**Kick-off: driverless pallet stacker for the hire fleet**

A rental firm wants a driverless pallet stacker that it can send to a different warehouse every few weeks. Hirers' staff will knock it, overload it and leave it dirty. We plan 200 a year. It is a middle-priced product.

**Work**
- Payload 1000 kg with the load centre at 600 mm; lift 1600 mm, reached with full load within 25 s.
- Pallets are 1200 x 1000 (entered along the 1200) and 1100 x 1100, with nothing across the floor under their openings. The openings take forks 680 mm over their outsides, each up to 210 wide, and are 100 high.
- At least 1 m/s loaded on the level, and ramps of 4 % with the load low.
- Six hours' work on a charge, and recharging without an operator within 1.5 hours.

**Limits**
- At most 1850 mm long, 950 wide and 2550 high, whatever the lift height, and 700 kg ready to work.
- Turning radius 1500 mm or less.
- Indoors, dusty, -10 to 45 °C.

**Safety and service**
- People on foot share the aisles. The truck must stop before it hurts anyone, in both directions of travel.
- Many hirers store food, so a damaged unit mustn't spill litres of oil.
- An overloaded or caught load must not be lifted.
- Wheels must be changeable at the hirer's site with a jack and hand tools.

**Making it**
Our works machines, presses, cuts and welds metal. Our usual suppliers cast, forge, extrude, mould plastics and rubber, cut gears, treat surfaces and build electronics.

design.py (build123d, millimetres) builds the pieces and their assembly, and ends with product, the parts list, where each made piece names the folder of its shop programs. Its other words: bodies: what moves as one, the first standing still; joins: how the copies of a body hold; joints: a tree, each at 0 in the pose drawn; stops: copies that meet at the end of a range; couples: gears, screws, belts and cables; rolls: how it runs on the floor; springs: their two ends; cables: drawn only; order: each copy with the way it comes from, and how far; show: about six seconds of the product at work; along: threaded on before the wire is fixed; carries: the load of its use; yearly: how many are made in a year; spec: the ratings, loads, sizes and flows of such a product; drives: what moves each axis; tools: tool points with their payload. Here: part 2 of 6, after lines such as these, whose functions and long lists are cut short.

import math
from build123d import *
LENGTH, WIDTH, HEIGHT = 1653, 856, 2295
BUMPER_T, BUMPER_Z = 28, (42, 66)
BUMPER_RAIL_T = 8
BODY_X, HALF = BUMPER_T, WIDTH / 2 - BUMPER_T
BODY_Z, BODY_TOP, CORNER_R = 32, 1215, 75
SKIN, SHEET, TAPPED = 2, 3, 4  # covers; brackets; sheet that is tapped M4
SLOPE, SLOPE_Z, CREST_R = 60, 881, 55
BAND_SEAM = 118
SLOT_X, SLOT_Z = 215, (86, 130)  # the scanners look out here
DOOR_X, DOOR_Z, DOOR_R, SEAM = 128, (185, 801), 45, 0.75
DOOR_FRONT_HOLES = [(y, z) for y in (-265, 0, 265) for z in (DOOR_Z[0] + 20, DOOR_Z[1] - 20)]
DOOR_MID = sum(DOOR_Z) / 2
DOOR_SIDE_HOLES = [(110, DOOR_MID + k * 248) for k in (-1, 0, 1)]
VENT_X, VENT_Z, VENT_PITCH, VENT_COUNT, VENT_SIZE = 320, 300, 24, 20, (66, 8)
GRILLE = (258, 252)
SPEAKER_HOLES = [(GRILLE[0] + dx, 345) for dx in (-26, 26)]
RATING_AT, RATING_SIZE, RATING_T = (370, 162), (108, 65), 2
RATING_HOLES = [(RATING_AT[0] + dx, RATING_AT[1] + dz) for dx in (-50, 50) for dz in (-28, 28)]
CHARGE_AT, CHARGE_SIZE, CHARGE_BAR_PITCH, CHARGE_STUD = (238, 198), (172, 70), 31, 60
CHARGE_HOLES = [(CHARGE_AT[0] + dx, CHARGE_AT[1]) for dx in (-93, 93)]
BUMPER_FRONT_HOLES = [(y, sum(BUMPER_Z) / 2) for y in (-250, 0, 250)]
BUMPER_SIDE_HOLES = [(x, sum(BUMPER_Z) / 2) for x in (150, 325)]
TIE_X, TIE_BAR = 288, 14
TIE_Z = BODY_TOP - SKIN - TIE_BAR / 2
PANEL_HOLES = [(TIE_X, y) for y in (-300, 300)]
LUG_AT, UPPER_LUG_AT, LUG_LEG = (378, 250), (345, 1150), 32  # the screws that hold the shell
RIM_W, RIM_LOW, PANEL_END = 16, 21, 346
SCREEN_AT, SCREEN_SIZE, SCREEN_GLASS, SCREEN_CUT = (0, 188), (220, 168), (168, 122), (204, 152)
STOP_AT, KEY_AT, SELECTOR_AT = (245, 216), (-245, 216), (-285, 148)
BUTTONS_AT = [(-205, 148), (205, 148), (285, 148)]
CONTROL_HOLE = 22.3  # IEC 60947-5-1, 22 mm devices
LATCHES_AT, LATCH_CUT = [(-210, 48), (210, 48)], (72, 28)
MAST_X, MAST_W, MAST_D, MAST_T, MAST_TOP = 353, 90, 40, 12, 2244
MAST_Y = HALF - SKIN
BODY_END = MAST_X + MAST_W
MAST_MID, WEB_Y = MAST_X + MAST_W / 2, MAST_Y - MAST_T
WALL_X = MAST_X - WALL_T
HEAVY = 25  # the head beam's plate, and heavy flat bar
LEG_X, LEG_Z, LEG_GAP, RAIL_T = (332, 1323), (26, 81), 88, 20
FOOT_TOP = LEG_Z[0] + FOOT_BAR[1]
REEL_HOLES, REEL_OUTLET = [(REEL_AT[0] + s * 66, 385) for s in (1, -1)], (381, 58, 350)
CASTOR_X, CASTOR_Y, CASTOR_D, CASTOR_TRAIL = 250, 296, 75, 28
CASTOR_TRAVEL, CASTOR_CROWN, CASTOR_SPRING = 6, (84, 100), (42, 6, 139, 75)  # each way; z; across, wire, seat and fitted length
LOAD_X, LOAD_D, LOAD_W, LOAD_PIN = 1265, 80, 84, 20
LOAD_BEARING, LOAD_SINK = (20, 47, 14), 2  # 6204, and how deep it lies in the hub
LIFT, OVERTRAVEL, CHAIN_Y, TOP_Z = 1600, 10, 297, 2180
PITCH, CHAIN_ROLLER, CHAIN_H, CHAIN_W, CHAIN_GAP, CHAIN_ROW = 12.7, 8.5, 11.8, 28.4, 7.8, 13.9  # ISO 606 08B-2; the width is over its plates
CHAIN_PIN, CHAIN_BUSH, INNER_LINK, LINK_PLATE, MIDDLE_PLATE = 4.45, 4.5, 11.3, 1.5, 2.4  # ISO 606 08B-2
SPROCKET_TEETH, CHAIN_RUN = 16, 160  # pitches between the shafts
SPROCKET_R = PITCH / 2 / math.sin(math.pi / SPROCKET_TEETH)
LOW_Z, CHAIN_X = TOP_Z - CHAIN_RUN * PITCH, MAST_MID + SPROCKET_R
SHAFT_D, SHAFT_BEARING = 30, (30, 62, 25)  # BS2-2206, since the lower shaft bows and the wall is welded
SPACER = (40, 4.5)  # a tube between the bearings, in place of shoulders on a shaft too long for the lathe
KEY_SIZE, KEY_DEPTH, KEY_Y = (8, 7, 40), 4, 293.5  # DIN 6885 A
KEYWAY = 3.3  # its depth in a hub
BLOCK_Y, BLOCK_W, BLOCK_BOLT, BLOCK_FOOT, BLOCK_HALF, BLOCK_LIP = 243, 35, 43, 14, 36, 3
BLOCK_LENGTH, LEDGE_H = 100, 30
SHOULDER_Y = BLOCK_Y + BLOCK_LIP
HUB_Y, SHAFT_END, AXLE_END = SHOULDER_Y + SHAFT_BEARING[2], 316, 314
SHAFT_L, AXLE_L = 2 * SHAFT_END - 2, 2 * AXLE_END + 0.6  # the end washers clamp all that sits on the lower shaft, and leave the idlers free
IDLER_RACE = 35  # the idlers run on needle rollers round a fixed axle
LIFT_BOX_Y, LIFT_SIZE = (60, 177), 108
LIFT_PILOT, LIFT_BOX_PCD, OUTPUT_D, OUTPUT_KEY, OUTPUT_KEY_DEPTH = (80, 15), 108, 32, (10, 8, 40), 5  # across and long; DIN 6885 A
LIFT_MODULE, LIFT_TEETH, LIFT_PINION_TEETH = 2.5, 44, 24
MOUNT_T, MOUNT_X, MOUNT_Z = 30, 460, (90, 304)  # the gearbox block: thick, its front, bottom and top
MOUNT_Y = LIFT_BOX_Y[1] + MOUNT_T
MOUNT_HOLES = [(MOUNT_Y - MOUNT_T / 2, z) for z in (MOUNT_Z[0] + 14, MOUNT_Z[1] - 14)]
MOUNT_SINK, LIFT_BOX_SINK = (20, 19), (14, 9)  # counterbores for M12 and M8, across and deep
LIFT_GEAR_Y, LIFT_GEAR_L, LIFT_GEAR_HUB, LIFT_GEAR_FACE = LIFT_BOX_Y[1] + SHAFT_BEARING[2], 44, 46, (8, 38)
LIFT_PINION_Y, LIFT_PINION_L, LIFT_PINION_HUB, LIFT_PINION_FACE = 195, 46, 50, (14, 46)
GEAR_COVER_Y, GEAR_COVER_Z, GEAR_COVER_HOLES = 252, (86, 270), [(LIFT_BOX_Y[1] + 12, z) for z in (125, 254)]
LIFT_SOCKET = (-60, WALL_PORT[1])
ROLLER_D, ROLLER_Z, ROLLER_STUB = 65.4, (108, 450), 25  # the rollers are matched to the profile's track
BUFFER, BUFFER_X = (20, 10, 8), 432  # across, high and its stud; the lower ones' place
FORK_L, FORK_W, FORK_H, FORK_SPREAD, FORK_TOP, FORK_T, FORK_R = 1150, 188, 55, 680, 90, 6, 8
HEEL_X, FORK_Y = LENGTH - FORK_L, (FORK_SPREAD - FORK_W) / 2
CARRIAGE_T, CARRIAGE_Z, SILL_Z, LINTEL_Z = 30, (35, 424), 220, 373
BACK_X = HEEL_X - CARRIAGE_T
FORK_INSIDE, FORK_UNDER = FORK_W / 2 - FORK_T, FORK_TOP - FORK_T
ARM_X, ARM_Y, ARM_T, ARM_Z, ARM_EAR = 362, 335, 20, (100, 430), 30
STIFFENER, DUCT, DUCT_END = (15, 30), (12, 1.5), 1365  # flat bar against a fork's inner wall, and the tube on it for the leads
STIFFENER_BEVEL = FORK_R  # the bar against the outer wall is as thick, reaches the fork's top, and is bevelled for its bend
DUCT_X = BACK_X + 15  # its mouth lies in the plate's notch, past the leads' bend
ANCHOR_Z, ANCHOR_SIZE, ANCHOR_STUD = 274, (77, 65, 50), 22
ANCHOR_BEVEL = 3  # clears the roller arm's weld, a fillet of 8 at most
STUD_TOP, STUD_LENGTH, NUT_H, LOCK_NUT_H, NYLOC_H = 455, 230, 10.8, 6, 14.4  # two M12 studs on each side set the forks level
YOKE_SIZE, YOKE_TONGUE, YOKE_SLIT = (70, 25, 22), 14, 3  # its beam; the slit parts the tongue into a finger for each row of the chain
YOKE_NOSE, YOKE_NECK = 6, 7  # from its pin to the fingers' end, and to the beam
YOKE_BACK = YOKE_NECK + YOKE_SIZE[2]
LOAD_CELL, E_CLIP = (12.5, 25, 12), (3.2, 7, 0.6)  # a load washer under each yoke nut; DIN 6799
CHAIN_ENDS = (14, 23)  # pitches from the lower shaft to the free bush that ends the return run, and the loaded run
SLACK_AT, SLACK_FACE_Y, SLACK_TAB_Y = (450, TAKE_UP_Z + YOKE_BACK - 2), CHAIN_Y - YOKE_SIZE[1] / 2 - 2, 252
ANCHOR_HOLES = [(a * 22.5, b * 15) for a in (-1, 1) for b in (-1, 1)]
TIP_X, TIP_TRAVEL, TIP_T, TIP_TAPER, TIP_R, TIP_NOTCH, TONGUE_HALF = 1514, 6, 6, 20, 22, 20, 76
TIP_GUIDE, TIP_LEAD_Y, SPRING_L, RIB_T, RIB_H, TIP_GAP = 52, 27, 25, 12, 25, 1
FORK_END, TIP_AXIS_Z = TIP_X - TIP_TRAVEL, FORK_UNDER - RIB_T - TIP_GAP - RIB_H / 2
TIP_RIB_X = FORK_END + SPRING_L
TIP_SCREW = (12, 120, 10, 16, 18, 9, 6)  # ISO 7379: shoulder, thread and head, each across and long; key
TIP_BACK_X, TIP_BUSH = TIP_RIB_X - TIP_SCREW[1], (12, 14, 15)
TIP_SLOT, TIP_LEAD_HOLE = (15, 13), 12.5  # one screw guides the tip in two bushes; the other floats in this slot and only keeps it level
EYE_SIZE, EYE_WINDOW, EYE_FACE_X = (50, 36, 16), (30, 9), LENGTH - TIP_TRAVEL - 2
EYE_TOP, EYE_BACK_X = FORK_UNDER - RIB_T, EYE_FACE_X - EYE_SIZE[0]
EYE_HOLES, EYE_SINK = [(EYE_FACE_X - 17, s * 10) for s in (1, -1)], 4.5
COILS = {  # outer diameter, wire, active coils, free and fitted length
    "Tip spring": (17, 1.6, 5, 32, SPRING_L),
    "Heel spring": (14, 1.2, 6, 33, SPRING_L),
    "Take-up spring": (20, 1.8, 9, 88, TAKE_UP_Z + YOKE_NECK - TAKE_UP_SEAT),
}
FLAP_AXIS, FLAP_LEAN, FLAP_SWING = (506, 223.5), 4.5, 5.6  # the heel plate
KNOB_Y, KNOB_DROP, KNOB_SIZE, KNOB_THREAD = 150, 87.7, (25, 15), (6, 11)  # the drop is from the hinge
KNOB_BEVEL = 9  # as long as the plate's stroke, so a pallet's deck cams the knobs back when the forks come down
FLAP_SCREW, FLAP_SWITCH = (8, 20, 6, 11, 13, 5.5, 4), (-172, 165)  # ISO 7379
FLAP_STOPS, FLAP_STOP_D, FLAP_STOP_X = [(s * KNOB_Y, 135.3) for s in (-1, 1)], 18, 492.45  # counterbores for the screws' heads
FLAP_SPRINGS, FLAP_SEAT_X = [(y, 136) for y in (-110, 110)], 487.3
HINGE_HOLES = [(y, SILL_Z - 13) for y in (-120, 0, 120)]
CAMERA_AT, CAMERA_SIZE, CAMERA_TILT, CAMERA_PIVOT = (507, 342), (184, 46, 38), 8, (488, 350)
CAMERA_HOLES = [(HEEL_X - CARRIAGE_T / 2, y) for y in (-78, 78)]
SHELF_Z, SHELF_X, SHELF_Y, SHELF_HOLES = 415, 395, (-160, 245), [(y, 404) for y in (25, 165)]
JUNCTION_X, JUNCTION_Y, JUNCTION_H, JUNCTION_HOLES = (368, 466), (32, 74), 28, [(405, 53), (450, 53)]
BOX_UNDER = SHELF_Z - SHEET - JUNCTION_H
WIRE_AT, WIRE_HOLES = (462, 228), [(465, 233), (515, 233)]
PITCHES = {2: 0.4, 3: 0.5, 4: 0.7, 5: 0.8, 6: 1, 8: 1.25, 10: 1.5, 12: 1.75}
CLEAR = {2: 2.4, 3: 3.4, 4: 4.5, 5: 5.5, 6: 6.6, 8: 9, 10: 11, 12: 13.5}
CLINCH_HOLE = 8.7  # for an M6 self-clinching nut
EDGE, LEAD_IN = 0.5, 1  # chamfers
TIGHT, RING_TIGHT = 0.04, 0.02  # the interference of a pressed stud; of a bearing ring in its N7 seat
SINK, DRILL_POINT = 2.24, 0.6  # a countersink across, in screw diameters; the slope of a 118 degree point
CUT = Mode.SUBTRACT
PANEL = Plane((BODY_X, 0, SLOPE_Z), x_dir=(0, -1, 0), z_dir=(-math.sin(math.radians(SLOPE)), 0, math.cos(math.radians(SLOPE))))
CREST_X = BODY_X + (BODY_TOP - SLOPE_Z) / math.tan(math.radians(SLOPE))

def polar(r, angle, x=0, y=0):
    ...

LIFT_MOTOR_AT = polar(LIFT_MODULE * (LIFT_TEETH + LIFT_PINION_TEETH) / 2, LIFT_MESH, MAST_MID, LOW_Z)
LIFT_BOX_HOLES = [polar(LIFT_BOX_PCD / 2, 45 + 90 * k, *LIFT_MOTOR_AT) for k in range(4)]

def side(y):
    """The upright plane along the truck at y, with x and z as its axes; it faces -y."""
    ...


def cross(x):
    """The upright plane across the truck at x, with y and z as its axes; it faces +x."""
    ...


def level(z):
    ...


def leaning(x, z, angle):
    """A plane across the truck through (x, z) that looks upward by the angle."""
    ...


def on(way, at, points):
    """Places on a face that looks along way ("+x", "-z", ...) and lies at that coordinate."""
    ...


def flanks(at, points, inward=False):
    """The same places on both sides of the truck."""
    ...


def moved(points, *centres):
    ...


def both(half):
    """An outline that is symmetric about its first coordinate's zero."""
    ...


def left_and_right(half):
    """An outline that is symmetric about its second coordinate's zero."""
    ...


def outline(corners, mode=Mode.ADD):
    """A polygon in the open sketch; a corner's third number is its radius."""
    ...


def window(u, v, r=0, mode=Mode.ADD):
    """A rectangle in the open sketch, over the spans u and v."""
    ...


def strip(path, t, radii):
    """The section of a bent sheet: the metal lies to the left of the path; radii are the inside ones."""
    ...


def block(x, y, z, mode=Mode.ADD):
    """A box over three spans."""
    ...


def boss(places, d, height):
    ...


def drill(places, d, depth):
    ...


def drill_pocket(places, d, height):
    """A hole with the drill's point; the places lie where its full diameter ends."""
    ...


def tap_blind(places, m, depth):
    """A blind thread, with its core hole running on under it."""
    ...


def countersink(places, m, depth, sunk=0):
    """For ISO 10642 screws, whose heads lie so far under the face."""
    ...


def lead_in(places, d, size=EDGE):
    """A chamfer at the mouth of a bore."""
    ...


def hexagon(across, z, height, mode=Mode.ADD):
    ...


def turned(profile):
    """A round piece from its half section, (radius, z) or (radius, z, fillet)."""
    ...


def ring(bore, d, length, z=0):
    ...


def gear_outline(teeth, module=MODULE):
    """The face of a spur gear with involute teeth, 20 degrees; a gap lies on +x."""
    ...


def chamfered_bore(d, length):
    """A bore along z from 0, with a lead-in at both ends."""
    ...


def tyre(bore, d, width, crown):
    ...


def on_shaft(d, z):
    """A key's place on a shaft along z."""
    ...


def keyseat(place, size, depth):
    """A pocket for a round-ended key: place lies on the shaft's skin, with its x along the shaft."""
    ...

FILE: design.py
def make_castor_spring():
    d, wire, _, fitted = CASTOR_SPRING
    return ring(d - 2 * wire, d, fitted)


def make_castor_fork():
    z0, z1 = CASTOR_CROWN
    with BuildPart() as fork:
        with BuildSketch(side(0)):
            outline([(-CASTOR_TRAIL - 18, 20, 15), (18 - CASTOR_TRAIL, 20, 15), (30, z0), (-CASTOR_TRAIL - 4, z0)])
        extrude(amount=4, both=True)
        boss([Pos(0, 0, z0)], 74, z1 - z0 - 0.1)
        boss([Pos(0, 0, z0)], 30, z1 - z0 + 33)
        drill(on("+y", 4, [(-CASTOR_TRAIL, CASTOR_D / 2)]), 15.1, 8)
    return fork.part


CASTOR_W, CASTOR_GAP = 33, 8.2  # one wheel; between the two


def make_castor_wheels():
    r, inner, outer = CASTOR_D / 2 - 8, CASTOR_GAP / 2, CASTOR_GAP / 2 + CASTOR_W
    half = [(7.5, inner), (r, inner), (r, outer), (r - 4, outer), (r - 6, outer - 2), (9, outer - 2), (9, outer + 1), (0, outer + 1)]
    return turned([*[(a, -b) for a, b in reversed(half)], *half])


def make_castor_tyre():
    return tyre(CASTOR_D - 16, CASTOR_D, CASTOR_W, 5)


LOAD_SEAT = LOAD_W / 2 - LOAD_SINK - LOAD_BEARING[2]
SLEEVE_BORE, SLEEVE_D, SLEEVE_L = LOAD_PIN + 0.5, 27, 2 * LOAD_SEAT


def make_load_wheel():
    w, seat, r, bore = LOAD_W / 2, (LOAD_BEARING[1] - RING_TIGHT) / 2, LOAD_D / 2 - 8, SLEEVE_D / 2 + 0.5  # the bore keeps the sleeve in line for the pin
    half = [(bore, LOAD_SEAT - 3), (20, LOAD_SEAT - 3), (20, LOAD_SEAT), (seat, LOAD_SEAT), (seat, w - EDGE), (seat + EDGE, w), (r, w)]
    return turned([*[(a, -b) for a, b in reversed(half)], *half])


def make_load_tyre():
    return tyre(LOAD_D - 16, LOAD_D, LOAD_W, 2)


PIN_D, PIN_L = LOAD_PIN - 0.02, LEG_GAP + 2 * RAIL_T - 2
CAP_D, CAP_HUB, CAP_Z = LOAD_BEARING[1] - 0.5, 28, (0.4, 1.9, 3.8)  # the rim's two faces and the whole length


def make_load_pin():
    with BuildPart() as pin:
        Cylinder(PIN_D / 2, PIN_L)
        chamfer(pin.edges().filter_by(GeomType.CIRCLE), LEAD_IN)
    return pin.part


def make_wheel_sleeve():
    return ring(SLEEVE_BORE, SLEEVE_D, SLEEVE_L, -SLEEVE_L / 2)  # between the inner rings


def make_wheel_cap():
    """Spaces an inner ring from the rail; its rim lies in the hub, which keeps it in line for the pin"""
    r, hub, rim, (z0, z1, z2) = SLEEVE_BORE / 2, CAP_HUB / 2, CAP_D / 2, CAP_Z
    return turned([(r, 0), (hub, 0), (hub, z0), (rim, z0), (rim, z1), (hub, z1), (hub, z2), (r, z2)])


def make_inner_ring(size):
    bore, d, width = size
    land = (bore + 0.32 * (d - bore)) / 2
    return turned([(bore / 2, 0, LEAD_IN), (land, 0), (land, width), (bore / 2, width, LEAD_IN)])


def make_outer_ring(size):
    bore, d, width = size
    land, seal = (bore + 0.68 * (d - bore)) / 2, (bore + 0.32 * (d - bore)) / 2 + 0.05
    return turned([(land, 0), (d / 2, 0), (d / 2, width), (land, width), (land, width - 0.5), (seal, width - 0.5), (seal, 0.5), (land, 0.5)])


# ---------------------------------------------------------------- lift


END_THREAD, SHAFT_BORE = (8, 18), SHAFT_D + 0.03  # H7 on the bar's h6
SPROCKET_KEYS = [on_shaft(SHAFT_D, s * KEY_Y) for s in (1, -1)]
GEAR_KEYS = [Rot(0, 0, a) * on_shaft(SHAFT_D, LIFT_GEAR_Y + LIFT_GEAR_L / 2) for a in (0, 180)]  # two, since the gear drives both chains
SPACER_Y = (-SHOULDER_Y, LIFT_BOX_Y[1])


def lift_shaft(length, keys=()):
    """Ground bar along z."""
    with BuildPart() as shaft:
        Cylinder(SHAFT_D / 2, length)
        chamfer(shaft.edges().filter_by(GeomType.CIRCLE), EDGE)
        for place in keys:
            keyseat(place, KEY_SIZE, KEY_DEPTH)
        tap_blind([Pos(0, 0, length / 2), *on("-z", -length / 2, [(0, 0)])], *END_THREAD)
    return shaft.part


def make_top_shaft():
    return lift_shaft(AXLE_L)  # a fixed axle, so its bending never reverses


def make_lower_shaft():
    return lift_shaft(SHAFT_L, SPROCKET_KEYS + GEAR_KEYS)


def make_shaft_spacer():
    (d, wall), (z0, z1) = SPACER, SPACER_Y
    bore = d / 2 - wall
    return turned([(bore + LEAD_IN, z0), (d / 2, z0), (d / 2, z1), (bore + LEAD_IN, z1), (bore, z1 - LEAD_IN), (bore, z0 + LEAD_IN)])


WASHER_D, WASHER_T = 40, 6


def make_shaft_washer():
    with BuildPart() as washer:
        boss([Pos()], WASHER_D, WASHER_T)
        chamfer(washer.edges().sort_by(Axis.Z)[-1], LEAD_IN)
        countersink([Pos(0, 0, WASHER_T)], 8, WASHER_T)
    return washer.part


BLOCK_BASE, BLOCK_SEAT, BLOCK_EYE = -MAST_W / 2, SHAFT_BEARING[1] - RING_TIGHT, SHAFT_BEARING[1] - 6


def pedestal():
    """The outside of a block; the shaft runs along z, and the sprocket is on its +z side."""
    block((BLOCK_BASE, BLOCK_BASE + BLOCK_FOOT), (-BLOCK_LENGTH / 2, BLOCK_LENGTH / 2), (0, BLOCK_W))
    block((BLOCK_BASE, BLOCK_HALF), (-BLOCK_HALF, BLOCK_HALF), (0, BLOCK_W))
    drill(on("+x", BLOCK_BASE + BLOCK_FOOT, [(s * BLOCK_BOLT, BLOCK_W / 2) for s in (1, -1)]), CLEAR[8], BLOCK_FOOT)


def make_bearing_block():
    with BuildPart() as housing:
        pedestal()
        drill([Pos(0, 0, BLOCK_W)], BLOCK_SEAT, BLOCK_W - BLOCK_LIP)
        drill([Pos(0, 0, BLOCK_W)], BLOCK_EYE, BLOCK_W)
        lead_in([Pos(0, 0, BLOCK_W)], BLOCK_SEAT)
    return housing.part


def make_axle_block():
    with BuildPart() as housing:
        pedestal()
        drill([Pos(0, 0, BLOCK_W)], SHAFT_BORE, BLOCK_W)
        lead_in([Pos(0, 0, BLOCK_W)], SHAFT_BORE)
        drill(on("+x", BLOCK_HALF, [(0, BLOCK_W / 2)]), 8, BLOCK_HALF)  # set screw
    return housing.part


def make_block_ledge():
    with BuildPart() as ledge:  # the chain's pull seats a bearing block on it
        Box(BLOCK_FOOT, BLOCK_W, LEDGE_H)
    return ledge.part


KEEPER_R, KEEPER_ANGLES = SPROCKET_R + CHAIN_H / 2 + 2, (205, 292)


def make_chain_keeper():
    back, front = (polar(KEEPER_R, a, MAST_MID, LOW_Z) for a in KEEPER_ANGLES)
    with BuildPart() as keeper:  # stands on the leg, so close under the driving sprocket that the chain can't jump a tooth
        with BuildSketch(side(0)):
            outline([(MAST_X, LEG_Z[1]), (front[0] + 12, LEG_Z[1]), (front[0] + 12, front[1], 6), front, back, (MAST_X, back[1])])
            with Locations((MAST_MID, LOW_Z)):
                Circle(KEEPER_R, mode=CUT)
        extrude(amount=HEAVY)
    return keeper.part


def chain_wheel(bore, nose, end):
    """A duplex sprocket; z = 0 is the chain's middle, and its hub reaches from nose to end."""
    hub, tip, seat = 24, SPROCKET_R + 2.6, CHAIN_ROLLER / 2 + 0.05
    rows = [p for z in (-CHAIN_ROW / 2, CHAIN_ROW / 2) for p in ((hub, z - 3.5), (tip - 5, z - 3.5), (tip, z - 2), (tip, z + 2), (tip - 5, z + 3.5), (hub, z + 3.5))]
    with BuildPart() as wheel:
        add(turned([(bore / 2, nose + EDGE), (bore / 2 + EDGE, nose), (19.5, nose), (19.5, nose + 1), (hub, nose + 1), *rows, (hub, end), (bore / 2, end)]))
        with BuildSketch(mode=Mode.PRIVATE) as gap:
            with Locations((SPROCKET_R, 0)):
                Circle(seat)
            outline([(SPROCKET_R - 1.5, -seat + 0.3), (tip + 1, -6.3), (tip + 1, 6.3), (SPROCKET_R - 1.5, seat - 0.3)])
        with BuildSketch(), PolarLocations(0, SPROCKET_TEETH):
            add(gap.sketch)
        extrude(amount=CHAIN_W / 2, both=True, mode=CUT)
    return wheel.part


def make_sprocket():
    hub = (HUB_Y - CHAIN_Y, SHAFT_END - CHAIN_Y)
    with BuildPart() as sprocket:  # the hub bears on the bearing's inner ring
        add(chain_wheel(SHAFT_D, *hub))
        block((0, SHAFT_D / 2 + KEYWAY), (-KEY_SIZE[0] / 2, KEY_SIZE[0] / 2), hub, CUT)
    return sprocket.part


IDLER_Z = (BLOCK_Y + BLOCK_W - CHAIN_Y, AXLE_END - CHAIN_Y)


def make_idler():
    return chain_wheel(IDLER_RACE + 0.04, IDLER_Z[0] + 1.7, IDLER_Z[1] - 0.2)


def make_idler_race():
    r, race, (z0, z1) = SHAFT_D / 2 + 0.01, IDLER_RACE / 2, IDLER_Z
    return turned([(r, z0 + EDGE), (r + EDGE, z0), (21, z0), (21, z0 + 1.5), (race, z0 + 1.5), (race, z1), (r, z1)])  # with its thrust collar


def make_chain():
    """Duplex roller chain about the lower shaft, ending in two inner links, each with one free bush."""
    run, half, (low, high), front = CHAIN_RUN * PITCH, SPROCKET_TEETH // 2, (k * PITCH for k in CHAIN_ENDS), (0, 2 * SPROCKET_R)
    pins = [(s * SPROCKET_R, k * PITCH) for s in (1, -1) for k in range(CHAIN_RUN + 1)]
    pins += [polar(SPROCKET_R, s * 180 * k / half, 0, run * (s > 0)) for s in (1, -1) for k in range(1, half)]
    inner, outer, narrow, wide = ((CHAIN_ROW + s * width) / 2 for width in (CHAIN_GAP, INNER_LINK) for s in (-1, 1))
    with BuildPart() as chain:
        for y0, y1 in ((-CHAIN_W / 2, -outer), (-inner, inner), (outer, CHAIN_W / 2)):
            with BuildSketch(side(y1)), Locations((0, run / 2)):
                SlotCenterToCenter(run, 2 * SPROCKET_R + CHAIN_H, rotation=90)
                SlotCenterToCenter(run, 2 * SPROCKET_R - CHAIN_H, rotation=90, mode=CUT)
            extrude(amount=y1 - y0)
        boss(on("+y", -outer, pins), CHAIN_ROLLER, 2 * outer)
        block(front, (-CHAIN_W, CHAIN_W), (low + CHAIN_H / 2, high - CHAIN_H / 2), CUT)
        for y in ((-CHAIN_W, -wide), (-narrow, narrow), (wide, CHAIN_W)):  # the connecting links' plates lie here
            block(front, y, (low - PITCH / 2, high + PITCH / 2), CUT)
        drill(on("+y", CHAIN_W / 2, [(SPROCKET_R, low), (SPROCKET_R, high)]), CHAIN_BUSH, CHAIN_W)
    return chain.part


YOKE_STUDS, LINK_PINS = [(s * ANCHOR_STUD, 0) for s in (1, -1)], [(0, s * PITCH / 2) for s in (1, -1)]
YOKE_SLIT_Z = EDGE - YOKE_NECK


def make_chain_yoke():
    """About its pin. Its two fingers stand in for an inner link, so the pin is in fourfold shear, as it is in the chain."""
    x, y = ((-size / 2, size / 2) for size in YOKE_SIZE[:2])
    with BuildPart() as yoke:
        block(x, y, (-YOKE_BACK, -YOKE_NECK))
        block((-YOKE_TONGUE / 2, YOKE_TONGUE / 2), y, (-YOKE_NECK, YOKE_NOSE))
        block(x, (-YOKE_SLIT / 2, YOKE_SLIT / 2), (YOKE_SLIT_Z, YOKE_NOSE), CUT)
        drill(on("+z", -YOKE_NECK, YOKE_STUDS), CLEAR[12], YOKE_SIZE[2])
        drill(on("+y", y[1], [(0, 0)]), CHAIN_BUSH, YOKE_SIZE[1])
    return yoke.part


CLIP_SEAT = CHAIN_W / 2 + 0.05  # from the chain's middle


def make_link_plate(z, t, hole):
    """A plate of a connecting link; z = 0 is the chain's middle"""
    with BuildPart() as plate:
        with BuildSketch(level(z)):
            SlotCenterToCenter(PITCH, CHAIN_H, rotation=90)
            with Locations(*LINK_PINS):
                Circle(hole / 2, mode=CUT)
        extrude(amount=t)
    return plate.part


def make_connecting_link():
    """The chain's standard link: one pin runs through its free bush, the other through a yoke's fingers"""
    r, groove, z0, z1, end = CHAIN_PIN / 2, E_CLIP[0] / 2, -CLIP_SEAT, -CLIP_SEAT - E_CLIP[2] - 0.05, -CLIP_SEAT - 2.8
    pin = turned([(0, end), (r - EDGE, end), (r, end + EDGE), (r, z1), (groove, z1), (groove, z0), (r, z0), (r, CHAIN_W / 2), (0, CHAIN_W / 2)])
    with BuildPart() as link:
        with BuildSketch(level(CHAIN_W / 2)):
            SlotCenterToCenter(PITCH, CHAIN_H, rotation=90)
        extrude(amount=-LINK_PLATE)
        with Locations(*LINK_PINS):
            add(pin)
    return link.part


def make_e_clip():
    bore, d, t = E_CLIP
    with BuildPart() as clip:
        add(ring(bore, d, t))
        block((0, d), (-1.35, 1.35), (0, t), CUT)
    return clip.part


def make_slack_switch_tab():
    x, z = SLACK_AT
    with BuildPart() as tab:  # welded to the carriage plate
        with BuildSketch(side(0)):
            outline([(BACK_X, z - 12), (BACK_X, z + 12), (x - 11, z + 12, 5), (x - 11, z - 12, 5)])
        extrude(amount=FORK_T / 2, both=True)
        drill(on("+y", FORK_T / 2, [SLACK_AT]), 8, FORK_T)  # M8 x 1
    return tab.part


def make_anchor_stud():
    return turned([(0, -STUD_LENGTH), (5.4, -STUD_LENGTH), (6, 0.6 - STUD_LENGTH), (6, 0), (0, 0)])


ANCHOR_SLOT = (18, 46)  # the chain passes


def make_anchor_block():
    back = BACK_X - CHAIN_X
    with BuildPart() as lug:  # about the chain's run
        block((back - ANCHOR_SIZE[0], back), (-ANCHOR_SIZE[1] / 2, ANCHOR_SIZE[1] / 2), (-ANCHOR_SIZE[2] / 2, ANCHOR_SIZE[2] / 2))
        chamfer(lug.edges().filter_by(Axis.Z).group_by(Axis.X)[-1], ANCHOR_BEVEL)
        with BuildSketch():
            SlotOverall(ANCHOR_SLOT[1], ANCHOR_SLOT[0], rotation=90)
        extrude(amount=ANCHOR_SIZE[2] / 2, both=True, mode=CUT)
        drill(on("+z", ANCHOR_SIZE[2] / 2, YOKE_STUDS), CLEAR[12], ANCHOR_SIZE[2])
        tap_blind(on("+x", back, ANCHOR_HOLES), 10, 20)
    return lug.part


def make_gearbox_block():
    y, shaft = LIFT_BOX_Y[1], on("-y", LIFT_BOX_Y[1], [(MAST_MID, LOW_Z)])
    with BuildPart() as mount:  # its screws are tightened after the bearing blocks', so it takes its place from the shaft
        block((MAST_X, MOUNT_X), (y, MOUNT_Y), MOUNT_Z)
        drill(shaft, BLOCK_SEAT, SHAFT_BEARING[2])
        drill(shaft, BLOCK_EYE, MOUNT_T)
        lead_in(shaft, BLOCK_SEAT)
        drill(on("-y", y, [LIFT_MOTOR_AT]), LIFT_PILOT[0], MOUNT_T)
        lead_in(on("-y", y, [LIFT_MOTOR_AT]), LIFT_PILOT[0])
        drill(on("+y", MOUNT_Y, LIFT_BOX_HOLES), CLEAR[8], MOUNT_T)
        drill(on("+y", MOUNT_Y, LIFT_BOX_HOLES), *LIFT_BOX_SINK)
        drill(on("+x", MOUNT_X, MOUNT_HOLES), CLEAR[12], MOUNT_X - MAST_X)
        drill(on("+x", MOUNT_X, MOUNT_HOLES), *MOUNT_SINK)
        tap_blind(on("+x", MOUNT_X, GEAR_COVER_HOLES), 4, 8)
    return mount.part


def lift_wheel(teeth, face, hub, length, bore):
    """A spur wheel of the lift, along z from the end of its hub."""
    with BuildPart() as wheel:
        extrude(Pos(0, 0, face[0]) * gear_outline(teeth, LIFT_MODULE), amount=face[1] - face[0], dir=(0, 0, 1))
        boss([Pos()], hub, length)
        chamfered_bore(bore, length)
    return wheel.part


def make_lift_gear():
    reach = SHAFT_D / 2 + KEYWAY
    with BuildPart() as gear:  # its hub is clamped between two bearings' inner rings
        add(lift_wheel(LIFT_TEETH, LIFT_GEAR_FACE, LIFT_GEAR_HUB, LIFT_GEAR_L, SHAFT_BORE))
        block((-reach, reach), (-KEY_SIZE[0] / 2, KEY_SIZE[0] / 2), (0, LIFT_GEAR_L), CUT)
    return gear.part


def make_lift_pinion():
    with BuildPart() as pinion:
        add(lift_wheel(LIFT_PINION_TEETH, LIFT_PINION_FACE, LIFT_PINION_HUB, LIFT_PINION_L, OUTPUT_D))
        block((0, OUTPUT_D / 2 + KEYWAY), (-OUTPUT_KEY[0] / 2, OUTPUT_KEY[0] / 2), (0, LIFT_PINION_L), CUT)
    return pinion.part


def make_gear_cover():
    x, y, (z0, z1), bend = MOUNT_X + SKIN, GEAR_COVER_Y, GEAR_COVER_Z, 3 * SKIN
    with BuildPart() as cover:  # keeps fingers and dirt out of the greased mesh when the carriage is up
        block((MOUNT_X, x), (LIFT_BOX_Y[1], y - bend), (z0, z1 - bend))
        with BuildSketch(side(y - bend)):
            strip([(x, z1 - 2 * bend), (x, z1), (MAST_X + 2, z1)], SKIN, SKIN)
        extrude(amount=y - bend - MOUNT_Y - 1)
        with BuildSketch(level(z0)):
            strip([(x, y - 2 * bend), (x, y), (MAST_X + BLOCK_FOOT + 3, y)], SKIN, SKIN)
        extrude(amount=z1 - bend - z0)
        with BuildSketch(side(y)):
            outline([(MAST_X, z0), (MAST_MID + BLOCK_HALF + 3, z0), (MAST_MID + BLOCK_HALF + 3, LOW_Z + BLOCK_HALF + 3, 3), (MAST_X, LOW_Z + BLOCK_HALF + 3)])
        extrude(amount=SKIN, mode=CUT)  # round the bearing block
        drill(on("+x", x, GEAR_COVER_HOLES), CLEAR[4], SKIN)
    return cover.part


def lift_motor_part(y0, y1, size, r):
    with BuildPart() as part:
        with BuildSketch(side(y1)), Locations(LIFT_MOTOR_AT):
            RectangleRounded(size, size, r)
        extrude(amount=y1 - y0)
    return part.part


OUTPUT_NECK, OUTPUT_IN, LIFT_FLANGE = 45, 60, 20  # the output's journal, how far it lies behind the pinion, and the case's flanges

def make_lift_gearbox():
    y0, y1 = LIFT_BOX_Y
    with BuildPart() as case:  # two planetary stages; the output's bearings reach into the pilot
        boss(on("+y", y0, [LIFT_MOTOR_AT]), LIFT_SIZE - 2, y1 - y0)
        for y in (y0, y1 - LIFT_FLANGE):
            add(lift_motor_part(y, y + LIFT_FLANGE, LIFT_SIZE, 14))
        boss(on("+y", y1, [LIFT_MOTOR_AT]), LIFT_PILOT[0] - 0.04, LIFT_PILOT[1])
        drill(on("+y", LIFT_PINION_Y, [LIFT_MOTOR_AT]), OUTPUT_NECK + 0.1, OUTPUT_IN + 0.1)
        drill(on("+y", y1, LIFT_BOX_HOLES), 8, LIFT_FLANGE - 2)
    return case.part


OUTPUT_L, OUTPUT_KEY_AT = LIFT_PINION_L - 0.5, on_shaft(OUTPUT_D, LIFT_PINION_L / 2)


def make_lift_output():
    r, neck = OUTPUT_D / 2 - 0.01, OUTPUT_NECK / 2
    with BuildPart() as shaft:  # z = 0 is the pinion's shoulder
        add(turned([(0, -OUTPUT_IN), (neck, -OUTPUT_IN), (neck, 0), (r, 0), (r, OUTPUT_L - EDGE), (r - EDGE, OUTPUT_L), (0, OUTPUT_L)]))
        keyseat(OUTPUT_KEY_AT, OUTPUT_KEY, OUTPUT_KEY_DEPTH)
        drill([Pos(0, 0, OUTPUT_L)], *END_THREAD)
    return shaft.part


def make_lift_motor():
    (x, z), (y, top) = LIFT_MOTOR_AT, LIFT_SOCKET
    with BuildPart() as motor:
        add(lift_motor_part(-75, LIFT_BOX_Y[0], LIFT_SIZE, 14))
        block((x - 14, x + 14), (y, y + 32), (z, top + 11))  # power socket
    return motor.part


def make_lift_brake():
    return lift_motor_part(-118, -75, 104, 26)


def make_lift_encoder():
    return lift_motor_part(-145, -118, 84, 26)


def make_buffer():
    d, height, stud = BUFFER
    return turned([(0, -stud), (3, -stud), (3, 0), (d / 2, 0), (d / 2, height, 2), (0, height)])


ROLLER_GAP, ROLLER_W, ROLLER_INSERT = MAST_Y - MAST_D + 1 - ARM_Y - ARM_T, 24, 14  # the ring runs 1 inside the flange's tip and 3 off the web


def make_roller_stud():
    """The stud of a combined roller; z = 0 bears on the arm. It is welded in bare, with its ring and cover taken off."""
    r, a, b = (ROLLER_STUB + TIGHT) / 2, ROLLER_GAP, ROLLER_GAP + ROLLER_W
    with BuildPart() as stud:
        add(turned([(0, 1 - ARM_T), (r - 1, 1 - ARM_T), (r, 2 - ARM_T), (r, 0), (22, 0), (22, a - 0.1), (18, a - 0.1), (18, b - 2), (ROLLER_INSERT, b - 2), (ROLLER_INSERT, a), (0, a)]))
        block((20, 23), (-22, 22), (0, a), CUT)  # the welding jig sets the side roller's axis by this flat
    return stud.part


def make_roller_cover():
    """Keeps the ring on, and carries the side roller that runs on the channel's web."""
    a, b = ROLLER_GAP, ROLLER_GAP + ROLLER_W
    with BuildPart() as cover:
        add(turned([(0, a), (ROLLER_INSERT, a), (ROLLER_INSERT, b - 2), (21, b - 2), (21, b), (0, b)]))
        boss(on("+x", -7, [(0, WEB_Y - ARM_Y - ARM_T - 0.25 - 10)]), 20, 14)
    return cover.part


def make_roller_ring():
    r, a, b = ROLLER_D / 2, ROLLER_GAP, ROLLER_GAP + ROLLER_W
    return turned([(18.05, a), (r, a, EDGE), (r, b, EDGE), (21.1, b), (21.1, b - 2.1), (18.05, b - 2.1)])


# ---------------------------------------------------------------- carriage and forks

ANCHOR_BOLTS = moved(ANCHOR_HOLES, (CHAIN_Y, ANCHOR_Z), (-CHAIN_Y, ANCHOR_Z))


def make_carriage_plate():
    (z0, z1), inner, outer = CARRIAGE_Z, FORK_Y - FORK_INSIDE, FORK_Y + FORK_INSIDE
    with BuildPart() as plate:
        with BuildSketch(cross(BACK_X)):
            outline(both([(80, 70, 4), (80, z0), (inner, z0), (inner, FORK_UNDER, FORK_R), (outer, FORK_UNDER, FORK_R), (outer, z0), (MAST_Y, z0, 4), (MAST_Y, z1, 4)]))
            outline(both([(240, SILL_Z, 8), (240, 295, 8), (210, 295, 4), (210, LINTEL_Z, 8)]), CUT)
        extrude(amount=CARRIAGE_T)
        countersink(on("+x", HEEL_X, ANCHOR_BOLTS), 10, CARRIAGE_T)
        drill_pocket(on("+x", FLAP_SEAT_X + DRILL_POINT, FLAP_SPRINGS), COILS["Heel spring"][0] + 2, CARRIAGE_T)  # each spring centres on the drill's point
        drill_pocket(on("-x", FLAP_STOP_X, FLAP_STOPS), FLAP_STOP_D, CARRIAGE_T)
        drill(on("+x", HEEL_X, FLAP_STOPS), CLEAR[10], CARRIAGE_T)
        drill(on("+x", HEEL_X, [FLAP_SWITCH]), 8, CARRIAGE_T)  # M8 x 1
        countersink(on("+z", z1, CAMERA_HOLES), 6, z1 - LINTEL_Z)
        tap_blind(on("-x", BACK_X, HINGE_HOLES), 4, 10)
        tap_blind(on("-x", BACK_X, SHELF_HOLES), 5, 12)
        drill(on("-x", BACK_X, SHELF_HOLES), 5 - PITCHES[5], CARRIAGE_T)
    return plate.part


def make_roller_arm():
    (z0, z1), low, high, seat = ARM_Z, ROLLER_Z[0] - ARM_EAR, ROLLER_Z[1] + ARM_EAR, FOOT_TOP + BUFFER[1]
    under = [(ARM_X, low, 24), (BUFFER_X - 20, low, 4), (BUFFER_X - 14, seat), (BODY_END, seat), (BODY_END + 4, z0), (BACK_X, z0)]
    with BuildPart() as arm:  # its ears hold the rollers as far apart as the mast allows
        with BuildSketch(side(0)):
            outline([*under, (BACK_X, CARRIAGE_Z[1]), (BACK_X - 6, z1), (BODY_END - 4, z1, 4), (BODY_END - 12, high, 24), (ARM_X, high, 24)])
        extrude(amount=ARM_T)
        drill(on("+y", 0, [(MAST_MID, z) for z in ROLLER_Z]), ROLLER_STUB, ARM_T)
    return arm.part


def tip_side(x, inset=0):
    """Half the tip's width at x."""
    return FORK_W / 2 - (x - TIP_X) * math.tan(math.radians(TIP_TAPER)) - inset / math.cos(math.radians(TIP_TAPER))


def tip_plan(half, inset=0, play=0):
    """The outline of the cheeks when they are pushed in: inset, with play on the flanks, and no wider than half."""
    shoulder, nose = FORK_END + (tip_side(TIP_X, inset + play) - half) / math.tan(math.radians(TIP_TAPER)), LENGTH - inset
    outline(left_and_right([(FORK_END, half), (shoulder, half), (nose - TIP_TRAVEL, tip_side(nose, inset + play), TIP_R - inset)]))


def make_fork():
    w, low = FORK_W / 2, FORK_TOP - FORK_H
    with BuildPart() as fork:
        with BuildSketch(cross(HEEL_X)):
            strip([(w, low), (w, FORK_TOP), (-w, FORK_TOP), (-w, low)], FORK_T, FORK_R)
        extrude(amount=FORK_END - HEEL_X)
        with BuildSketch(level(FORK_UNDER)):
            tip_plan(TONGUE_HALF)
        extrude(amount=FORK_T)
    return fork.part


def make_fork_stiffener():
    w, low = STIFFENER[0] / 2, FORK_TOP - FORK_H
    with BuildPart() as bar:  # welded along the wall's lower edge, so no bead comes near the leg
        block((BACK_X, FORK_END), (-w, w), (low, low + STIFFENER[1]))
    return bar.part


def make_outer_fork_stiffener():
    low, inside, c = FORK_TOP - FORK_H, FORK_INSIDE - STIFFENER[0], STIFFENER_BEVEL
    with BuildPart() as bar:  # welded to the wall's lower edge, to the fork's top and all round in the plate's notch, next to the roller arm
        with BuildSketch(cross(0)):
            outline([(inside, low), (FORK_INSIDE, low), (FORK_INSIDE, FORK_UNDER - c), (FORK_INSIDE - c, FORK_UNDER), (inside, FORK_UNDER)])
        extrude(amount=(FORK_END - BACK_X) / 2, both=True)
    return bar.part


def make_fork_duct():
    d, wall = DUCT
    return ring(d - 2 * wall, d, DUCT_END - DUCT_X)


def make_tip_stiffener():
    with BuildPart() as plate:  # carries the fork's tongue, to which it is welded through its slot, and stops the cheeks
        with BuildSketch(level(FORK_UNDER)):
            tip_plan(TONGUE_HALF - 8, TIP_T, EDGE)
            with Locations((FORK_END + 65, 0)):
                SlotOverall(85, 30, mode=CUT)
        extrude(amount=-RIB_T)
        drill(on("-z", EYE_TOP, EYE_HOLES), 4, RIB_T)
    return plate.part


TIP_GUIDES, TIP_LEADS = ([(s * y, TIP_AXIS_Z) for s in (1, -1)] for y in (TIP_GUIDE, TIP_LEAD_Y))


def make_tip_carrier():
    w, seat = FORK_INSIDE - STIFFENER[0], on("+x", 0, TIP_GUIDES[:1])
    with BuildPart() as bar:  # two of these guide each tip, one behind the other
        block((-HEAVY, 0), (-w, w), (FORK_UNDER - 40, FORK_UNDER))
        drill(seat, TIP_BUSH[1], HEAVY)
        lead_in(seat, TIP_BUSH[1])
        with BuildSketch(cross(0)), Locations(TIP_GUIDES[1]):
            SlotOverall(*TIP_SLOT)
        extrude(amount=-HEAVY, mode=CUT)
        drill(on("+x", 0, [(0, TIP_AXIS_Z), *TIP_LEADS]), TIP_LEAD_HOLE, HEAVY)
    return bar.part


def make_tip_bush():
    bore, d, length = TIP_BUSH
    with BuildPart() as bush:
        add(ring(bore, d + RING_TIGHT, length, -length))
        chamfer(bush.edges().filter_by(GeomType.CIRCLE), 0.2)
    return bush.part


def make_tip_cheek_left():
    root, low, top = (TIP_X + 3, tip_side(TIP_X + 3)), 42, FORK_UNDER - TIP_GAP
    with BuildPart() as cheek:
        with BuildSketch(level(low)):
            strip([(LENGTH, TIP_NOTCH), (LENGTH, tip_side(LENGTH)), root], TIP_T, TIP_R - TIP_T)
        extrude(amount=top - low)
        with BuildSketch(Plane((*root, 0), x_dir=(*polar(1, -TIP_TAPER), 0), z_dir=(*polar(1, -90 - TIP_TAPER), 0))):
            outline([(0, low), (200, low), (200, low + 14), (126, low + 14)])  # the underside rises to the nose
        extrude(amount=60, both=True, mode=CUT)
    return cheek.part


def make_tip_cheek_right():
    with BuildPart() as cheek:
        add(make_tip_cheek_left().mirror(Plane.XZ))
    return cheek.part


def make_tip_rib():
    with BuildPart() as rib:  # mitred between the cheeks
        with BuildSketch(level(TIP_AXIS_Z)):
            outline(left_and_right([(x, tip_side(x, TIP_T)) for x in (TIP_RIB_X, TIP_RIB_X + RIB_T)]))
        extrude(amount=RIB_H / 2, both=True)
        drill(on("-x", TIP_RIB_X, TIP_GUIDES), TIP_SCREW[2], RIB_T)
        drill(on("-x", TIP_RIB_X, [(0, TIP_AXIS_Z)]), 12, RIB_T)  # M12 x 1, for the tip switch
        drill(on("-x", TIP_RIB_X, TIP_LEADS), TIP_LEAD_HOLE, RIB_T)
    return rib.part


def make_photo_sensor():
    (_, width, height), low = EYE_SIZE, EYE_TOP - EYE_SIZE[2]
    with BuildPart() as sensor:  # fixed under the fork's nose; the tip switch sees its steel back until the cheeks give way
        block((EYE_BACK_X, EYE_FACE_X), (-width / 2, width / 2), (low, EYE_TOP))
        with BuildSketch(cross(EYE_FACE_X)), Locations((0, low + height / 2)):
            RectangleRounded(*EYE_WINDOW, 1)
        extrude(amount=-1, mode=CUT)
        drill(on("-z", low, EYE_HOLES), CLEAR[4], height)
        drill(on("-z", low, EYE_HOLES), 8, EYE_SINK)
    return sensor.part


def make_shoulder_screw(d, length, m, thread, head, height, key):
    r, end = d / 2 - 0.025, -length - thread
    with BuildPart() as screw:  # ISO 7379
        add(turned([(0, end), (m / 2, end), (m / 2, -length), (r, -length), (r, 0), (head / 2, 0), (head / 2, height), (0, height)]))
        hexagon(key, height / 2, height / 2, CUT)
    return screw.part


def make_spring(name):
    d, wire, _, _, fitted = COILS[name]
    return ring(d - 2 * wire, d, fitted)


FLAP, KNOBS_AT = leaning(*FLAP_AXIS, FLAP_LEAN), [(s * KNOB_Y, -KNOB_DROP) for s in (-1, 1)]


def make_heel_plate():
    with BuildPart() as flap:  # about its hinge
        with BuildSketch():
            outline(both([(101, -156, 3), (101, -124, 2), (201, -124, 5), (180, -3.5, 3)]))
            with Locations(*KNOBS_AT):
                Circle(CLEAR[6] / 2, mode=CUT)
        extrude(amount=SKIN)
    return flap.part


def make_heel_knob():
    with BuildPart() as knob:  # a nut for the screw that limits the plate's swing
        boss([Pos()], *KNOB_SIZE)
        chamfer(knob.edges().sort_by(Axis.Z)[-1], KNOB_BEVEL)
        tap_blind(on("-z", 0, [(0, 0)]), *KNOB_THREAD)
    return knob.part


def make_hinge_fixed_leaf():
    x, z = FLAP_AXIS
    with BuildPart() as leaf:  # cranked over the sill
        block((BACK_X - 1.5, x - 3.2), (-140, 140), (SILL_Z, SILL_Z + 1.5))
        block((BACK_X - 1.5, BACK_X), (-140, 140), (SILL_Z - 22, SILL_Z))
        for y in (-140, -20, 100):
            boss(on("+y", y, [FLAP_AXIS]), 6, 40)
            block((x - 3.2, x - 1), (y, y + 40), (SILL_Z + 0.4, SILL_Z + 1.5))
        boss(on("+y", -140, [FLAP_AXIS]), 3, 280)
        drill(on("-x", BACK_X - 1.5, HINGE_HOLES), CLEAR[4], 1.5)
    return leaf.part


def make_hinge_moving_leaf():
    with BuildPart() as leaf:  # about the hinge
        block((-140, 140), (-24, -3.8), (-1.5, 0))
        for x in (-99.9, 20.1):
            boss(on("+x", x, [(0, 0)]), 6, 79.8)
            block((x, x + 79.8), (-3.8, -2), (-1.5, 0))
        drill(on("+x", 140, [(0, 0)]), 3.1, 280)
    return leaf.part


CAMERA = leaning(*CAMERA_AT, CAMERA_TILT)


def make_camera():
    with BuildPart() as camera:
        with BuildSketch(CAMERA):
            RectangleRounded(*CAMERA_SIZE[:2], 4)
        extrude(amount=-CAMERA_SIZE[2])
        for y, d in ((-37, 17), (-14, 11), (14, 14), (37, 14)):  # projector and lenses
            drill([CAMERA.location * Pos(y, 2)], d, 2)
        drill(flanks(CAMERA_SIZE[0] / 2, [CAMERA_PIVOT]), 5, 10)
    return camera.part


def make_camera_bracket():
    w, low = CAMERA_SIZE[0] / 2 + SHEET, CAMERA_PIVOT[1] - 11
    with BuildPart() as bracket:
        with BuildSketch(cross(BACK_X)):
            strip([(w, low), (w, LINTEL_Z), (-w, LINTEL_Z), (-w, low)], SHEET, SHEET)
        extrude(amount=CARRIAGE_T)
        drill(on("+z", LINTEL_Z, CAMERA_HOLES), CLINCH_HOLE, SHEET)
        drill(flanks(w, [CAMERA_PIVOT]), CLEAR[5], SHEET)
    return bracket.part


def make_carriage_shelf():
    with BuildPart() as shelf:  # carries the junction box and the end of the draw wire
        with BuildSketch(side(SHELF_Y[1])):
            strip([(BACK_X, SHELF_Z - 37), (BACK_X, SHELF_Z), (SHELF_X, SHELF_Z)], SHEET, SHEET)
        extrude(amount=SHELF_Y[1] - SHELF_Y[0])
        with BuildSketch(level(SHELF_Z)):
            outline([(SHELF_X + 12, -3, 3), (BACK_X - 16, -3, 3), (BACK_X - 16, -120, 3), (SHELF_X + 12, -72, 3)])
        extrude(amount=-SHEET, mode=CUT)
        drill(on("+x", BACK_X, SHELF_HOLES), CLEAR[5], SHEET)
        drill(on("+z", SHELF_Z, [*JUNCTION_HOLES, WIRE_AT]), CLEAR[4], SHEET)
    return shelf.part


WIRE_END_H = 15


def make_wire_end():
    return turned([(0, -8), (2, -8), (2, 0), (4, 0), (4, 3), (2, 3), (2, WIRE_END_H), (0, WIRE_END_H)])


def make_junction_box():
    with BuildPart() as box:
        with BuildSketch(level(SHELF_Z - SHEET)):
            window(JUNCTION_X, JUNCTION_Y, 5)
        extrude(amount=-JUNCTION_H)
        drill(on("+z", SHELF_Z - SHEET, JUNCTION_HOLES), 4, 8)
        drill(on("-z", BOX_UNDER, [REEL_OUTLET[:2]]), 12, 10)  # for the trunk's gland
    return box.part


def make_switch(d, length):
    """A threaded sensor barrel; z = 0 is its sensing face."""
    return turned([(0, -length), (d / 2 - 1.5, -length), (d / 2 - 1.5, 6 - length), (d / 2, 6 - length), (d / 2, 0), (0, 0)])


# ---------------------------------------------------------------- body


def wrap(inset, t, end):
    """The plan of a sheet that wraps round the nose, inset from the shell's outside."""
    x, y = BODY_X + inset, HALF - inset
    strip([(end, y), (x, y), (x, -y), (end, -y)], t, CORNER_R - inset - t)


def door_outline(inset):
    x, z0, z1, r = DOOR_X - inset, DOOR_Z[0] + inset, DOOR_Z[1] - inset, DOOR_R - inset
    outline([(0, z0), (x, z0, r), (x, z1, r), (0, z1)])


def make_shell():
    with BuildPart() as envelope:
        with BuildSketch(level(BODY_Z)):
            outline([(BODY_X, -HALF, CORNER_R), (BODY_END, -HALF), (BODY_END, HALF), (BODY_X, HALF, CORNER_R)])
        extrude(amount=BODY_TOP - BODY_Z)
        with BuildSketch(side(0)):
            outline([(BODY_X, SLOPE_Z), (CREST_X, BODY_TOP, CREST_R), (BODY_END, BODY_TOP), (BODY_END, HEIGHT), (0, HEIGHT), (0, SLOPE_Z)])
        extrude(amount=WIDTH, both=True, mode=CUT)
    walls = [f for f in envelope.faces() if abs(f.normal_at().Z) < 1e-6 and f.normal_at().X < 0.5]
    with BuildPart() as shell:
        thicken(walls, amount=-SKIN)
        with BuildSketch(side(0)):
            window((0, SLOT_X), SLOT_Z)
            door_outline(0)
            window((306, 341), (BUMPER_Z[1], BUMPER_Z[1] + 7), 2)  # the bumper's lead
            window((LEG_X[0] + 1, WALL_X), (0, BUMPER_Z[1] + 4))
            with Locations(*[(VENT_X, VENT_Z + k * VENT_PITCH) for k in range(VENT_COUNT)]):
                SlotOverall(*VENT_SIZE, rotation=-45)
        extrude(amount=WIDTH, both=True, mode=CUT)
        with BuildSketch(side(HALF)), Locations(CHARGE_AT):
            RectangleRounded(CHARGE_SIZE[0] + 1, CHARGE_SIZE[1] + 1, 1)
        extrude(amount=SKIN, mode=CUT)
        block((BAND_SEAM, BAND_SEAM + 0.2), (MAST_Y, HALF), (BODY_Z, DOOR_Z[0] + DOOR_R), CUT)  # the lower bands are rolled free and butt here
        drill(on("+y", HALF, CHARGE_HOLES), CLEAR[4], SKIN)
        drill(on("-y", -HALF, [GRILLE] + [polar(8 * k, 60 * n / k, *GRILLE) for k in (1, 2, 3) for n in range(6 * k)]), CLEAR[4], SKIN)
        drill(on("-y", -HALF, SPEAKER_HOLES), CLEAR[4], SKIN)
        drill(on("-y", -HALF, RATING_HOLES), 2, SKIN)
        drill(flanks(HALF, [(TIE_X, TIE_Z)]), CLEAR[4], SKIN)
        drill(flanks(HALF, BUMPER_SIDE_HOLES) + on("-x", BODY_X, BUMPER_FRONT_HOLES), CLEAR[5], SKIN)
    return shell.part


STRAP_Z = (DOOR_Z[0] - 15, DOOR_Z[0] + 30)


def make_cover_strap():
    with BuildPart() as strap:  # backs the service cover's lower edge, or turned over its upper one
        with BuildSketch(level(STRAP_Z[0])):
            wrap(SKIN, TAPPED, DOOR_X + 10)
        extrude(amount=STRAP_Z[1] - STRAP_Z[0])
        drill(on("-x", BODY_X + SKIN, DOOR_FRONT_HOLES[::2]), 4, TAPPED)
    return strap.part


def make_cover_post():
    with BuildPart() as post:  # backs the service cover's side
        block((BODY_X + CORNER_R, DOOR_X + 10), (MAST_Y - TAPPED, MAST_Y), (STRAP_Z[1], 2 * DOOR_MID - STRAP_Z[1]))
        drill(on("+y", MAST_Y, DOOR_SIDE_HOLES), 4, TAPPED)
    return post.part


def make_service_cover():
    with BuildPart() as cover:
        with BuildSketch(level(DOOR_Z[0])):
            wrap(0, SKIN, DOOR_X)
        extrude(amount=DOOR_Z[1] - DOOR_Z[0])
        with BuildSketch(side(0)):
            door_outline(SEAM)
        extrude(amount=WIDTH, both=True, mode=Mode.INTERSECT)
        drill(on("-x", BODY_X, DOOR_FRONT_HOLES) + flanks(HALF, DOOR_SIDE_HOLES), CLEAR[4], SKIN)
    return cover.part


def slope_section(end):
    """The sheet that lies on the slope and rounds over into the top."""
    strip([(end, BODY_TOP), (CREST_X, BODY_TOP), (BODY_X, SLOPE_Z)], SKIN, CREST_R - SKIN)


def slope_outline(half, low):
    """An outline on the slope that follows the body's round corners, which are ellipses there."""
    u, v = HALF - CORNER_R, CORNER_R / math.cos(math.radians(SLOPE))
    with BuildSketch(PANEL) as shape:
        window((-u, u), (low, v))
        window((-half, half), (v, 600))
        with Locations((-u, v), (u, v)):
            Ellipse(half - u, v - low)
    return shape.sketch


def make_panel_rim():
    with BuildPart() as rim:
        with BuildSketch(side(0)):
            slope_section(MAST_X - 1)
        extrude(amount=MAST_Y, both=True)
        extrude(slope_outline(MAST_Y, 1.2), amount=200, both=True, mode=Mode.INTERSECT)
        extrude(slope_outline(HALF - RIM_W, RIM_LOW), amount=200, both=True, mode=CUT)
    return rim.part


def make_panel_ledge():
    with BuildPart() as ledge:  # under the rim; the panel lies on it and the latches hook below it
        with BuildSketch():
            window((-300, 300), (8, RIM_LOW + 9), 2)
        extrude(amount=-SKIN)
    return ledge.part


def make_panel():
    with BuildPart() as panel:
        with BuildSketch(side(0)):
            slope_section(PANEL_END)
        extrude(amount=HALF - RIM_W - SEAM, both=True)
        extrude(slope_outline(HALF - RIM_W - SEAM, RIM_LOW + SEAM), amount=200, both=True, mode=Mode.INTERSECT)
        with BuildSketch(PANEL):
            with Locations(SCREEN_AT):
                RectangleRounded(*SCREEN_CUT, 1)
            with Locations(*LATCHES_AT):
                RectangleRounded(*LATCH_CUT, 1)
            with Locations(STOP_AT, KEY_AT, SELECTOR_AT, *BUTTONS_AT):
                Circle(CONTROL_HOLE / 2)
        extrude(amount=-SKIN, mode=CUT)
        drill(on("+z", BODY_TOP, PANEL_HOLES), CLEAR[4], SKIN)
    return panel.part


def make_top_tie():
    with BuildPart() as tie:  # holds the shell's sides apart and carries the panel
        Box(TIE_BAR, 2 * MAST_Y, TIE_BAR)
        tap_blind(flanks(MAST_Y, [(0, 0)]), 4, 10)
        drill(on("+z", TIE_BAR / 2, [(0, y) for _, y in PANEL_HOLES]), 4, TIE_BAR)
    return tie.part


def shell_lug(y):
    """Its corner is the origin, and its screw stands at the truck's y"""
    with BuildPart() as lug:
        with BuildSketch():
            strip([(0, y - MAST_Y - 12), (0, 0), (-LUG_LEG, 0)], SHEET, SHEET)
        extrude(amount=14, both=True)
        drill(on("+x", 0, [(y - MAST_Y, 0)]), CLEAR[6], SHEET)
    return lug.part


def make_shell_lug():
    return shell_lug(LUG_AT[0])


def make_upper_shell_lug():
    return shell_lug(UPPER_LUG_AT[0])


def make_rating_plate():
    with BuildPart() as plate:
        with BuildSketch(side(-HALF)), Locations(RATING_AT):
            RectangleRounded(*RATING_SIZE, 3)
        extrude(amount=RATING_T)
        drill(on("+y", -HALF, RATING_HOLES), CLEAR[2], RATING_T)
    return plate.part


BUMPER_PLACES = on("+x", BODY_X, BUMPER_FRONT_HOLES) + flanks(HALF, BUMPER_SIDE_HOLES, inward=True)


def make_bumper_rail():
    with BuildPart() as rail:
        with BuildSketch(level(BUMPER_Z[0])):
            wrap(-BUMPER_RAIL_T, BUMPER_RAIL_T, BODY_END)
        extrude(amount=BUMPER_Z[1] - BUMPER_Z[0])
        drill(BUMPER_PLACES, 5, BUMPER_RAIL_T)
    return rail.part


def make_bumper():
    with BuildPart() as bumper:
        with BuildSketch(level(BUMPER_Z[0] - 1)):
            wrap(-BUMPER_T, BUMPER_T - BUMPER_RAIL_T, BODY_END)
        extrude(amount=BUMPER_Z[1] - BUMPER_Z[0] + 2)
        outer = [e for e in bumper.edges() if abs(e.tangent_at().Z) < 1e-6 and (abs((e @ 0.5).Y) > WIDTH / 2 - 1 or (e @ 0.5).X < 1 or e.geom_type == GeomType.CIRCLE and e.radius > CORNER_R + BUMPER_T - 1)]
        fillet(outer, 12)
    return bumper.part


CHARGE_BARS = [(CHARGE_AT[0], CHARGE_AT[1] + s * CHARGE_BAR_PITCH / 2) for s in (1, -1)]
CHARGE_STUDS, CHARGE_T, STUD_L = [(-CHARGE_STUD, 0), (CHARGE_STUD, 0)], 14, 24


def make_charging_block():
    x, z = CHARGE_AT
    with BuildPart() as insulator:
        with BuildSketch(side(HALF)), Locations(CHARGE_AT):
            RectangleRounded(*CHARGE_SIZE, 1)
        extrude(amount=CHARGE_T)
        block((x - 99, x + 99), (MAST_Y - 10, MAST_Y), (z - 15, z + 15))
        drill(on("+y", MAST_Y, CHARGE_HOLES), 4, 10)
        drill(on("+y", HALF, moved(CHARGE_STUDS, *CHARGE_BARS)), 8.2, CHARGE_T)
    return insulator.part
